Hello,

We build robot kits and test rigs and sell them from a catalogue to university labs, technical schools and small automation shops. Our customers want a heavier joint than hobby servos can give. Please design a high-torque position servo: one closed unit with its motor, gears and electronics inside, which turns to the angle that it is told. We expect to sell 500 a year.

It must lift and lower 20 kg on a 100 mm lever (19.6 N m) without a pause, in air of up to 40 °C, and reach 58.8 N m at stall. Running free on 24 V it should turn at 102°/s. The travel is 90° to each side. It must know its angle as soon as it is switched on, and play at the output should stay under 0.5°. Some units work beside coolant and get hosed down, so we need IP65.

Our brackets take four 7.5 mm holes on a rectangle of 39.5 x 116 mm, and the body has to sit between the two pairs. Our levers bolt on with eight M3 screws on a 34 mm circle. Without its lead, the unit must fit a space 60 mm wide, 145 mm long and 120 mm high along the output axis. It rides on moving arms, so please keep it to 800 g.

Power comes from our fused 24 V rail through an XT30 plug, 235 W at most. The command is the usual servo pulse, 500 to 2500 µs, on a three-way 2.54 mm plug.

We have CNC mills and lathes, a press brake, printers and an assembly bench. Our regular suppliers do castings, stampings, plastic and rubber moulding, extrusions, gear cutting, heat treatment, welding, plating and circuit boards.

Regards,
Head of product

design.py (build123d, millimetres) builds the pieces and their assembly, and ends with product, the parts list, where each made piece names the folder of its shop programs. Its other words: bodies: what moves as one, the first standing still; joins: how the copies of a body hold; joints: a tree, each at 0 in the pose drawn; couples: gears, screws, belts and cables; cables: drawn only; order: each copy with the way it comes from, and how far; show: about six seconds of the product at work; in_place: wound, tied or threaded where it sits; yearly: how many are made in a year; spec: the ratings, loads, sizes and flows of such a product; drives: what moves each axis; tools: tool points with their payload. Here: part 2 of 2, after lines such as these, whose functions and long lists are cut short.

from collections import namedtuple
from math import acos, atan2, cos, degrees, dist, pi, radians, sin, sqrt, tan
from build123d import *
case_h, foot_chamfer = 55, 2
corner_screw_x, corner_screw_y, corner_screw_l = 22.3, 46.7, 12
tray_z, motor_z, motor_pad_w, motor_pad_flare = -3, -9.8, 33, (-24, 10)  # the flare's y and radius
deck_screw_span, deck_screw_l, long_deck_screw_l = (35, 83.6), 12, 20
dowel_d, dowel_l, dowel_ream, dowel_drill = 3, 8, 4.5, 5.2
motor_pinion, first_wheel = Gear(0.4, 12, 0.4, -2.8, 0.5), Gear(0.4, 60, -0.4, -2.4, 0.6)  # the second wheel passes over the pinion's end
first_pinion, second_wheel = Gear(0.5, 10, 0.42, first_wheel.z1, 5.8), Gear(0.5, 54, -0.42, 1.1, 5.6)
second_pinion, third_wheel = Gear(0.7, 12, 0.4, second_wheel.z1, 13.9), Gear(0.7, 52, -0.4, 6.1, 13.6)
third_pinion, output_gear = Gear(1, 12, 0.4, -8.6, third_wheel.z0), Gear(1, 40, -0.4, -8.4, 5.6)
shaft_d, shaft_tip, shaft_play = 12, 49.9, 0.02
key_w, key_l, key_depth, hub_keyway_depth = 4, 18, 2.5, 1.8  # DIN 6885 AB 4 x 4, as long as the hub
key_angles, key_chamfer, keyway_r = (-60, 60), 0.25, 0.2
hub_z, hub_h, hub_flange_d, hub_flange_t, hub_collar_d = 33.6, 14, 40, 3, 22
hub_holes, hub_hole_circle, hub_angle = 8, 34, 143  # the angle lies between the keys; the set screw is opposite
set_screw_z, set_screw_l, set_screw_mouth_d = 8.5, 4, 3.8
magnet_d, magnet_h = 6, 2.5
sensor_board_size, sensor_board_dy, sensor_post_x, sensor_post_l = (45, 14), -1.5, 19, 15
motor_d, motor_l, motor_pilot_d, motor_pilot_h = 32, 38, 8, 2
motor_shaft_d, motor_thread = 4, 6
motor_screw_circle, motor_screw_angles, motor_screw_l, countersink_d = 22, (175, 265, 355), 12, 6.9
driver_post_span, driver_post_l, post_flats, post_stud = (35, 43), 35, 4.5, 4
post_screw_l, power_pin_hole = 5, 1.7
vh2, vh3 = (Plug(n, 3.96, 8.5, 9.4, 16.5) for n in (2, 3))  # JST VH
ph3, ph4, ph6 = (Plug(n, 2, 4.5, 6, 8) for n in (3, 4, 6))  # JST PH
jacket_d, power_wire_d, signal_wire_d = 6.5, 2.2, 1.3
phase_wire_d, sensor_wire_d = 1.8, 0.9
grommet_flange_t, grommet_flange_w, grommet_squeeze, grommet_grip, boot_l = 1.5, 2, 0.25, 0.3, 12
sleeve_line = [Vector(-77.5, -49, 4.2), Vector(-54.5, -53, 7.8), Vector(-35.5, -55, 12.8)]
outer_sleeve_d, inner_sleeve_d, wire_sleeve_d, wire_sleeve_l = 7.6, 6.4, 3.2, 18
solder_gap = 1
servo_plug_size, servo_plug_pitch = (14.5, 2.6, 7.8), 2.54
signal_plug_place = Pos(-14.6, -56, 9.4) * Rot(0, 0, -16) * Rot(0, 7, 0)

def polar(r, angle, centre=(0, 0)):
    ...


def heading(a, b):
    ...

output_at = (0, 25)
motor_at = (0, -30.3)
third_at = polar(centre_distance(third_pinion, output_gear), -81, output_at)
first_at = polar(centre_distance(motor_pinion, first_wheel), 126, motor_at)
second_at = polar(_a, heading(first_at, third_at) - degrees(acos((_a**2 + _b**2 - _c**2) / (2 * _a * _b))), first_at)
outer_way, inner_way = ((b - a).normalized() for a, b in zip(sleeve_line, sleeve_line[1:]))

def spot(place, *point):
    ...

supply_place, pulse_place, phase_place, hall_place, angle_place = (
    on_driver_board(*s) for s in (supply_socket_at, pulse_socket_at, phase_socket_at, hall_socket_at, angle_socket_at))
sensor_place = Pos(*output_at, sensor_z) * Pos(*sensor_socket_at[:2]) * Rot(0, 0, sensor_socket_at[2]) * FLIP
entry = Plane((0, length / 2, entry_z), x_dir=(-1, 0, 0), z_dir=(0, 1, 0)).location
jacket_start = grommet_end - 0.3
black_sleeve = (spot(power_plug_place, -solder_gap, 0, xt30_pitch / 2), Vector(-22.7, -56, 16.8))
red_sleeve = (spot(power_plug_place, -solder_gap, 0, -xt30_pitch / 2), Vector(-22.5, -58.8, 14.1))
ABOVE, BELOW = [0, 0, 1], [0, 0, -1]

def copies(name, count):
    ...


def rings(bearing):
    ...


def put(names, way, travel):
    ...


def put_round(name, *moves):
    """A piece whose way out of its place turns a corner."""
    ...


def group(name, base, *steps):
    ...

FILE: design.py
def hinge(name, centre, **more):
    return {"name": name, "type": "hinge", "on": "housing", "moves": name, "at": [*centre, case_h], "axis": ABOVE, **more}


def mesh(follows, drive, pinion, gear, between):
    return {"follows": follows, "drive": drive, "ratio": -gear.teeth / pinion.teeth, "between": between}


def thread(male, d, pitch, start, end):
    return {"male": male, "d": d, "pitch": pitch, "from": start, "to": end}


def post_threads(l):
    return [thread(True, 2.5, 0.45, [0, 0, 0], [0, 0, post_stud]), thread(False, 2.5, 0.45, [0, 0, -l], [0, 0, post_screw_l - 0.5 - l])]


def cable(d, colour, *points):
    """A lead through (point, direction) pairs; none of them passes a joint."""
    return {"d": d, "finish": f"{colour} plastic", "through": [["housing", list(p), list(Vector(way).normalized())] for p, way in points]}


def pole(place, kind, k):
    """The mouth of a plug's k-th wire."""
    return spot(place, (k - (kind.poles - 1) / 2) * kind.pitch, 0, kind.top - 0.9)


def way_of(place):
    return spot(place, 1, 0, 0) - place.position


jacket_run = [(spot(entry, 0, 0, jacket_start), (0, 1, 0)), (spot(entry, 0, 0, boot_l), (0, 1, 0)),
              ((-9, 88, 26), (-0.55, 0.8, -0.22)), ((-31, 108, 20), (-0.9, 0.5, -0.17)), ((-78, 118, 13.6), (-1, -0.05, -0.1)),
              ((-122, 97, 9.4), (-0.55, -0.8, -0.07)), ((-132, 42, 6), (0.1, -1, -0.03)), ((-108.5, -17, 5.4), (0.48, -0.88, 0)),
              (sleeve_line[0], outer_way), (sleeve_line[1], (outer_way + inner_way).normalized())]
# The five cores as they leave the jacket: across and up from its centre
cores = {"minus": (0.2, 1.55), "plus": (-1.35, -0.3), "ground": (1.8, 0.5), "spare": (1.2, -1), "pulse": (0, -1.9)}


def core_run(core, place, kind, k, splay=0):
    """From a plug on the driver board through the jacket, in which the cores make half a turn."""
    points = [(pole(place, kind, k), ABOVE)]
    for n, (centre, way) in enumerate([*jacket_run, (sleeve_line[2], inner_way)]):
        across, up = polar(dist((0, 0), cores[core]), heading((0, 0), cores[core]) + 30 * min(6, max(0, 7 - n)))
        way = Vector(way).normalized()
        side = Vector(ABOVE).cross(way).normalized()
        points.append((Vector(centre) + side * across + way.cross(side) * up, way if n else (splay, 1, 0)))
    return points


def power_wire(core, colour, k, sleeve):
    way = (sleeve[0] - sleeve[1]).normalized()
    return cable(power_wire_d, colour, *core_run(core, supply_place, vh2, k, splay=0.3),
                 (sleeve[0] - way * wire_sleeve_l, way), (sleeve[0] + way * solder_gap, way))


def signal_wire(core, colour, k):
    mouth = spot(signal_plug_place, 1.4, 0, (k - 1) * servo_plug_pitch)
    return cable(signal_wire_d, colour, *core_run(core, pulse_place, ph3, k), (mouth, way_of(signal_plug_place)))


def motor_outlet(x, above_end=6):
    return x, motor_at[1] + sqrt(motor_d**2 / 4 - x**2), case_h + motor_z - motor_l + above_end


def sensor_wire(k, colour):
    """It sags across the driver board, with slack enough to be plugged in."""
    start, end = pole(sensor_place, ph4, k), pole(angle_place, ph4, k)
    return cable(sensor_wire_d, colour, (start, BELOW), (start + Vector(6, 0, -5.5), (1, 0, 0)), (end + Vector(-11, 0, 1.5), (1, 0, 1)),
                 (end + Vector(-4.5, 0, 5), (1, 0, 0)), (end, BELOW))


motor = ("brushless motor 32 x 38, 24 V, 300 rpm/V, 9.8 A, with Hall switches for 3.3 V, a 10k winding thermistor "
         "and a hardened pinion shaft, module 0.4, 12 teeth")
steel, aluminium = "case-hardening steel 16MnCr5", "aluminium 6061-T6"
made = lambda folder, material, finish, **more: {"folder": folder, "material": material, "finish": finish, **more}
bought = lambda name, material, finish, grams, **more: {"bought": name, "material": material, "finish": finish, "grams": grams, **more}
header = lambda name, grams: bought(name, "PA6", "white plastic", grams)
shrink = lambda size, colour, grams: bought(f"heat-shrink sleeve {size}", "PVC", f"{colour} plastic", grams)
sockets = ["Supply socket-1", "Pulse socket-1", "Phase socket-1", "Hall socket-1", "Sensor socket-1"]
plugs = [name.replace("socket", "plug") for name in sockets]
vh_lift, ph_lift = ((0, 0, kind.socket_h - 1) for kind in (vh2, ph3))

product = {
    "name": "Servo",
    "yearly": 500,
    "pieces": {
        "Case": made("case", aluminium, "#f08a0c anodised aluminium", inside="aluminium"),
        "Cover": made("cover", aluminium, "#141416 anodised aluminium"),
        "Deck": made("deck", aluminium, "aluminium"),
        "First wheel": made("first_wheel", steel, "steel"),
        "First shaft": made("first_shaft", steel, "steel"),
        "Second wheel": made("second_wheel", steel, "steel"),
        "Second shaft": made("second_shaft", steel, "steel"),
        "Third wheel": made("third_wheel", steel, "steel"),
        "Third shaft": made("third_shaft", steel, "steel"),
        "Output shaft": made("output_shaft", steel, "nickel"),
        "Hub": made("hub", "stainless steel 420", "stainless steel"),  # from bar sold quenched and tempered, 600 MPa yield
        "Magnet holder": made("magnet_holder", "brass C360", "brass"),
        "Driver board": made("driver_board", "FR4", "green plastic"),
        "Sensor board": made("sensor_board", "FR4", "green plastic"),
        "Thermal pad": made("thermal_pad", "silicone", "#8fb4d8 rubber"),
        "Grommet": made("grommet", "rubber NBR", "black rubber"),
        "Motor stator": bought(motor, "steel", "steel", 100, threads=[
            thread(False, 3, 0.5, [*polar(motor_screw_circle / 2, a), 0], [*polar(motor_screw_circle / 2, a), -motor_thread]) for a in motor_screw_angles]),
        "Motor rotor": bought(motor, "steel", "steel", 35),
        "Lower bearing outer": {"bought": "BEARING 6001", "grams": 15},
        "Lower bearing inner": {"bought": "BEARING 6001", "grams": 7},
        "Upper bearing outer": {"bought": "BEARING 6002", "grams": 21},
        "Upper bearing inner": {"bought": "BEARING 6002", "grams": 9},
        "Deck bearing outer": {"bought": "BEARING 624", "grams": 2.2},
        "Deck bearing inner": {"bought": "BEARING 624", "grams": 0.9},
        "Cover bearing outer": {"bought": "BEARING 624", "grams": 2.2},
        "Cover bearing inner": {"bought": "BEARING 624", "grams": 0.9},
        "Large needle bearing": bought("drawn cup needle roller bearing HK1010, 10 x 14 x 10, greased", "bearing steel 100Cr6", "steel", 4.1),
        "Small needle bearing": bought("drawn cup needle roller bearing HK0606, 6 x 10 x 6, greased", "bearing steel 100Cr6", "steel", 1.5),
        "Large shim": bought("shim washer 10 x 16 x 0.3, hardened", "spring steel", "steel", 0.3),
        "Small shim": bought("shim washer 6 x 10 x 0.3, hardened", "spring steel", "steel", 0.1),
        "Corner screw": {"bought": f"ISO4762 M3x{corner_screw_l}", "finish": "stainless steel"},
        "Deck screw": {"bought": f"ISO4762 M3x{deck_screw_l}"},
        "Long deck screw": {"bought": f"ISO4762 M3x{long_deck_screw_l}"},
        "Motor screw": {"bought": f"ISO10642 M3x{motor_screw_l}"},
        "Board screw": {"bought": f"ISO7380 M2.5x{post_screw_l}"},
        "Set screw": {"bought": f"ISO4026 M3x{set_screw_l}", "finish": "stainless steel"},
        "Dowel": {"bought": f"ISO2338 {dowel_d}x{dowel_l}"},
        "Magnet": bought(f"encoder magnet {magnet_d} x {magnet_h}, NdFeB N35H, diametrically magnetised", "NdFeB", "nickel", 0.5),
        "Spring washer": bought("spring lock washer DIN 7980 for M3, stainless", "stainless steel 304", "stainless steel", 0.1),
        "Key": bought("parallel key DIN 6885 AB 4 x 4 x 18, stainless, quenched and tempered", "stainless steel 420", "stainless steel", 2.2),
        "Circlip": bought("circlip DIN 471 12 x 1, stainless", "stainless spring steel 301", "stainless steel", 0.5),
        "Shaft seal": bought("radial lip seal 15 x 21 x 3", "rubber NBR", "black rubber", 1.3),
        "Gap filler": bought("two-part thermal gap filler, 2 W/m K, 0.6 ml", "silicone", "#e8a0b0 rubber", 1.5),
        "Case seal": bought("O-ring 83 x 1, silicone", "silicone", "black rubber", 0.3),
        "Long post": bought("hexagon spacer M2.5 x 35, male and female", aluminium, "aluminium", 1.7, threads=post_threads(driver_post_l)),
        "Short post": bought("hexagon spacer M2.5 x 15, male and female", aluminium, "aluminium", 0.7, threads=post_threads(sensor_post_l)),
        "Transistor": bought("MOSFET BSC028N06LS3, 60 V 100 A", "epoxy", "black plastic", 0.1),
        "Supply socket": header("header JST B2P-VH, 10 A", 0.8),
        "Supply plug": header("plug JST VHR-2N, 10 A", 0.9),
        "Phase socket": header("header JST B3P-VH, 10 A", 1.1),
        "Phase plug": header("plug JST VHR-3N, 10 A", 1.3),
        "Pulse socket": header("header JST B3B-PH-K", 0.2),
        "Pulse plug": header("plug JST PHR-3", 0.2),
        "Hall socket": header("header JST B6B-PH-K", 0.3),
        "Hall plug": header("plug JST PHR-6", 0.3),
        "Sensor socket": header("header JST B4B-PH-K", 0.3),
        "Sensor plug": header("plug JST PHR-4", 0.3),
        "Cable anchor": bought("cable tie 2.5 x 100, cut short", "PA6", "white plastic", 0.2),
        "Lead sleeve": shrink("9, black, lined with adhesive", "#2a2a2c", 0.7),
        "Black wire sleeve": shrink("3, black", "#2a2a2c", 0.1),
        "Red wire sleeve": shrink("3, red", "#e0203a", 0.1),
        "Power plug": bought("power plug XT30U-M, 15 A", "PA6", "#fbb80c plastic", 1.2),
        "Signal plug": bought("servo plug, 3 ways at 2.54", "PA6", "black plastic", 0.5),
    },
    "bodies": {
        "housing": ["Case-1"],
        "output": ["Output shaft-1", "Lower bearing inner-1", "Upper bearing inner-1", *copies("Key", 2), "Hub-1", "Set screw-1",
                   "Circlip-1", "Magnet holder-1", "Magnet-1"],
        "third shaft": ["Third shaft-1", "Third wheel-1"],
        "second shaft": ["Second shaft-1", "Second wheel-1"],
        "first shaft": ["First shaft-1", "First wheel-1", "Deck bearing inner-1", "Cover bearing inner-1"],
        "rotor": ["Motor rotor-1"],
    },
    "joins": [
        # The screws and posts inside, and the set screw, also get thread locker
        ["Cover bearing outer-1", "Cover-1", "glue"],
        *([f"{size} needle bearing-{k}", housing, "press"] for size in ("Small", "Large") for k, housing in ((1, "Deck-1"), (2, "Cover-1"))),
        *([name, "Cover-1", "press"] for name in ("Shaft seal-1", *copies("Dowel", 2))),
        *([name, "Output shaft-1", "press"] for name in ("Lower bearing inner-1", "Upper bearing inner-1")),
        ["Deck bearing inner-1", "First shaft-1", "press"],
        *([f"{n} wheel-1", f"{n} shaft-1", "weld"] for n in ("First", "Second", "Third")),  # by laser, 1.5 deep, before hardening
        ["Magnet holder-1", "Output shaft-1", "glue"],
        ["Magnet-1", "Magnet holder-1", "glue"],
        ["Thermal pad-1", "Case-1", "glue"],
        ["Gap filler-1", "Case-1", "glue"],
        ["Circlip-1", "Output shaft-1", "snap"],
        ["Cable anchor-1", "Grommet-1", "clamp"],
        *([name, "Driver board-1", "solder"] for name in (*sockets, *copies("Transistor", 6))),
        ["Sensor socket-2", "Sensor board-1", "solder"],
        # The VH plugs latch and the PH plugs click into their headers
        *([plug, socket, "press"] for plug, socket in zip([*plugs, "Sensor plug-2"], [*sockets, "Sensor socket-2"])),
    ],
    "joints": [hinge("output", output_at, range=[-90, 90]), hinge("third shaft", third_at), hinge("second shaft", second_at),
               hinge("first shaft", first_at), hinge("rotor", motor_at)],
    "couples": [
        mesh("third shaft", "output", third_pinion, output_gear, ["Third shaft-1", "Output shaft-1"]),
        mesh("second shaft", "third shaft", second_pinion, third_wheel, ["Second shaft-1", "Third wheel-1"]),
        mesh("first shaft", "second shaft", first_pinion, second_wheel, ["First shaft-1", "Second wheel-1"]),
        mesh("rotor", "first shaft", motor_pinion, first_wheel, ["Motor rotor-1", "First wheel-1"]),
    ],
    # A comparator on the driver board cuts each pulse at 6.3 A: 0.2 N m at the motor, which gives the peak while the train loses a quarter or less.
    # There is no stop: the range is the firmware's, which isn't written here
    "drives": [{"joint": "output", "by": ["Motor stator-1", "Motor rotor-1"], "rated": 19.6, "peak": 58.8, "speed": 102, "brake": False}],
    # The rated 20 kg hang on a lever of 100, which the user bolts to the hub
    "tools": [{"on": "Hub-1", "at": [*polar(hub_hole_circle / 2, hub_angle, output_at), case_h + hub_z + hub_flange_t], "payload_kg": 20}],
    # Supply rails
    #   24 V (16 to 28), 9.8 A at most: from the machine's fused supply by the XT30 plug and the thick cores to the supply socket.
    #     The servo has no stop input: the machine's stop button cuts this rail.
    #     What a sinking load feeds back goes into the board's brake resistor, which a comparator switches on at 30.5 V (2 A).
    #   12 V, 50 mA: regulator on the driver board, for the three gate drivers, the comparators and the next rail.
    #   3.3 V, 30 mA: regulator on the driver board, for controller, current amplifier, Hall switches and angle sensor.
    # Motor: six transistors on the driver board, by three phase wires from the phase socket. It has no brake, so a load sinks without power.
    # Hall switches and winding thermistor: controller inputs, by six wires to the Hall socket.
    # Angle sensor: the controller's I2C port, by four wires between the two sensor sockets.
    # Command: a timer input, by the white core and the thin black one to the pulse socket; the thin red core carries no supply.
    "cables": [
        cable(jacket_d, "#b4b6ba", *jacket_run[:-1], (sleeve_line[1] - outer_way, outer_way)),
        power_wire("plus", "#e01818", 0, red_sleeve),
        power_wire("minus", "black", 1, black_sleeve),
        signal_wire("pulse", "white", 0),
        signal_wire("spare", "#e01818", 1),
        signal_wire("ground", "black", 2),
        *(cable(phase_wire_d, colour, (motor_outlet((k - 1) * vh3.pitch), (0, 1, 0)), (((k - 1) * vh3.pitch, -6.5, 22), ABOVE),
                (((k - 1) * vh3.pitch, 2, 30.5), (0, 1, 0)), (pole(phase_place, vh3, k), BELOW)) for k, colour in enumerate(("orange", "white", "#8040c0"))),
        *(cable(sensor_wire_d, colour, (motor_outlet(-9, 8 + k), (0, 1, 0)), ((-14, 2, 20.5 + k), (-0.35, 1, 0.2)),
                (pole(hall_place, ph6, k) + Vector(0, -5 - k, 5 + k), (0, 1, 0)), (pole(hall_place, ph6, k), BELOW))
          for k, colour in enumerate(("red", "black", "orange", "white", "#8040c0", "grey"))),
        *(sensor_wire(k, colour) for k, colour in enumerate(("orange", "white", "black", "red"))),
    ],
    # Lubrication: all teeth, needle cups, shims and the seal's lip get synthetic EP grease (NLGI 2, -40 to 130 C) as they go in, 4 g in all
    "consumables": [{"bought": "synthetic EP gear grease, NLGI 2, -40 to 130 C", "grams": 4, "on": "teeth, needle cups, shims and the seal's lip"}],
    "order": [
        group("first gear", "First shaft-1", put("First wheel-1", BELOW, 10), put(rings("Deck"), BELOW, 7)),
        # The second wheel lies between the first wheel and its shaft's collar, so the two go into the deck in mesh
        group("first stages", "Second shaft-1", put("Second wheel-1", BELOW, 17), put("@first gear", (*polar(1, heading(second_at, first_at)), 0), 15)),
        group("third gear", "Third shaft-1", put("Third wheel-1", ABOVE, 20)),
        # The third wheel lies between the output gear and its upper bearing, so the two go into the deck in mesh
        group("last stage", "Output shaft-1", put(rings("Lower"), BELOW, 11), put(rings("Upper"), ABOVE, 37),
              put("Magnet holder-1", BELOW, 8), put("Magnet-1", BELOW, 5), put("@third gear", (*polar(1, heading(output_at, third_at)), 0), 20),
              put("Large shim-1", BELOW, 12)),
        group("cover", "Cover-1", put("Shaft seal-1", BELOW, 35), put(rings("Cover"), BELOW, 22),
              put(["Small needle bearing-2", "Large needle bearing-2"], BELOW, 27), put(copies("Dowel", 2), BELOW, 8)),
        group("sensor", "Sensor board-1", put("Sensor socket-2", BELOW, 5), put("Sensor plug-2", BELOW, 8)),
        group("driver", "Driver board-1", put(copies("Transistor", 6), BELOW, 5), put(sockets, ABOVE, 5)),
        # The lead comes finished: grommet and tie are on it before its plugs are crimped
        group("lead", "Grommet-1", put("Cable anchor-1", (0, -1, 0), 6)),
        # The cover goes down over a fitting sleeve, which takes the seal's lip past the keyways. All plugs go in while the gearbox is open on every side.
        group("gearbox", "Deck-1",
              put(["Small needle bearing-1", "Large needle bearing-1"], ABOVE, 21), put("Small shim-1", ABOVE, 5),
              put(["Motor stator-1", "Motor rotor-1"], BELOW, 25), put(copies("Motor screw", 3), ABOVE, 17),
              put("@first stages", ABOVE, 32), put("@last stage", ABOVE, 50),
              put(["Small shim-2", "Large shim-2"], ABOVE, 12), put("@cover", ABOVE, 57),
              put([*copies("Deck screw", 2), *copies("Long deck screw", 2)], BELOW, 22), put("Case seal-1", BELOW, 50),
              put(copies("Short post", 2), BELOW, 7), put("@sensor", BELOW, 8), put(copies("Board screw", 2), BELOW, 8),
              put(copies("Long post", 4), BELOW, 8), put("@driver", BELOW, 25), put(copies("Board screw", 6)[2:], BELOW, 8),
              put_round("Phase plug-1", vh_lift, (32, 0, 0)), put_round("Hall plug-1", ph_lift, (-10, 0, 0)),
              put_round("Sensor plug-1", ph_lift, (10, 0, 0)), put_round("Supply plug-1", vh_lift, (0, 20, 0)),
              put_round("Pulse plug-1", ph_lift, (0, 20, 0)), put("@lead", (0, 1, 0), 10)),
        {"put": ["Case-1"]},
        put("Thermal pad-1", ABOVE, 56), {"put": ["Gap filler-1"], "in_place": "poured"},
        put("@gearbox", ABOVE, 55), put(copies("Spring washer", 4), ABOVE, 25), put(copies("Corner screw", 4), ABOVE, 35),
        *(put_round(name, (*polar(key_depth + 0.3, hub_angle + angle), 0), (0, 0, 22)) for name, angle in zip(copies("Key", 2), key_angles)),
        put("Hub-1", ABOVE, 23), put("Set screw-1", (*polar(-1, hub_angle), 0), 7), put("Circlip-1", ABOVE, 5),
        # Sleeves and outer plugs come threaded, soldered and shrunk on the lead
        *(put(name, (0, -1, 0), 20) for name in ("Lead sleeve-1", "Black wire sleeve-1", "Red wire sleeve-1", "Power plug-1", "Signal plug-1")),
    ],
    "show": [{"move": {"output": 90}, "seconds": 1.5}, {"move": {"output": -90}, "seconds": 3}, {"move": {"output": 0}, "seconds": 1.5}],
    "spec": {
        "size": [None, None, case_h + shaft_tip], "grams": 800, "volts": 24, "watts": 235, "ip": 65,
        "mates": [["Hub-1", f"PCD {hub_hole_circle}"]],
        "loads": [{"joint": "output", "newton_metres": 58.8}],
    },
}
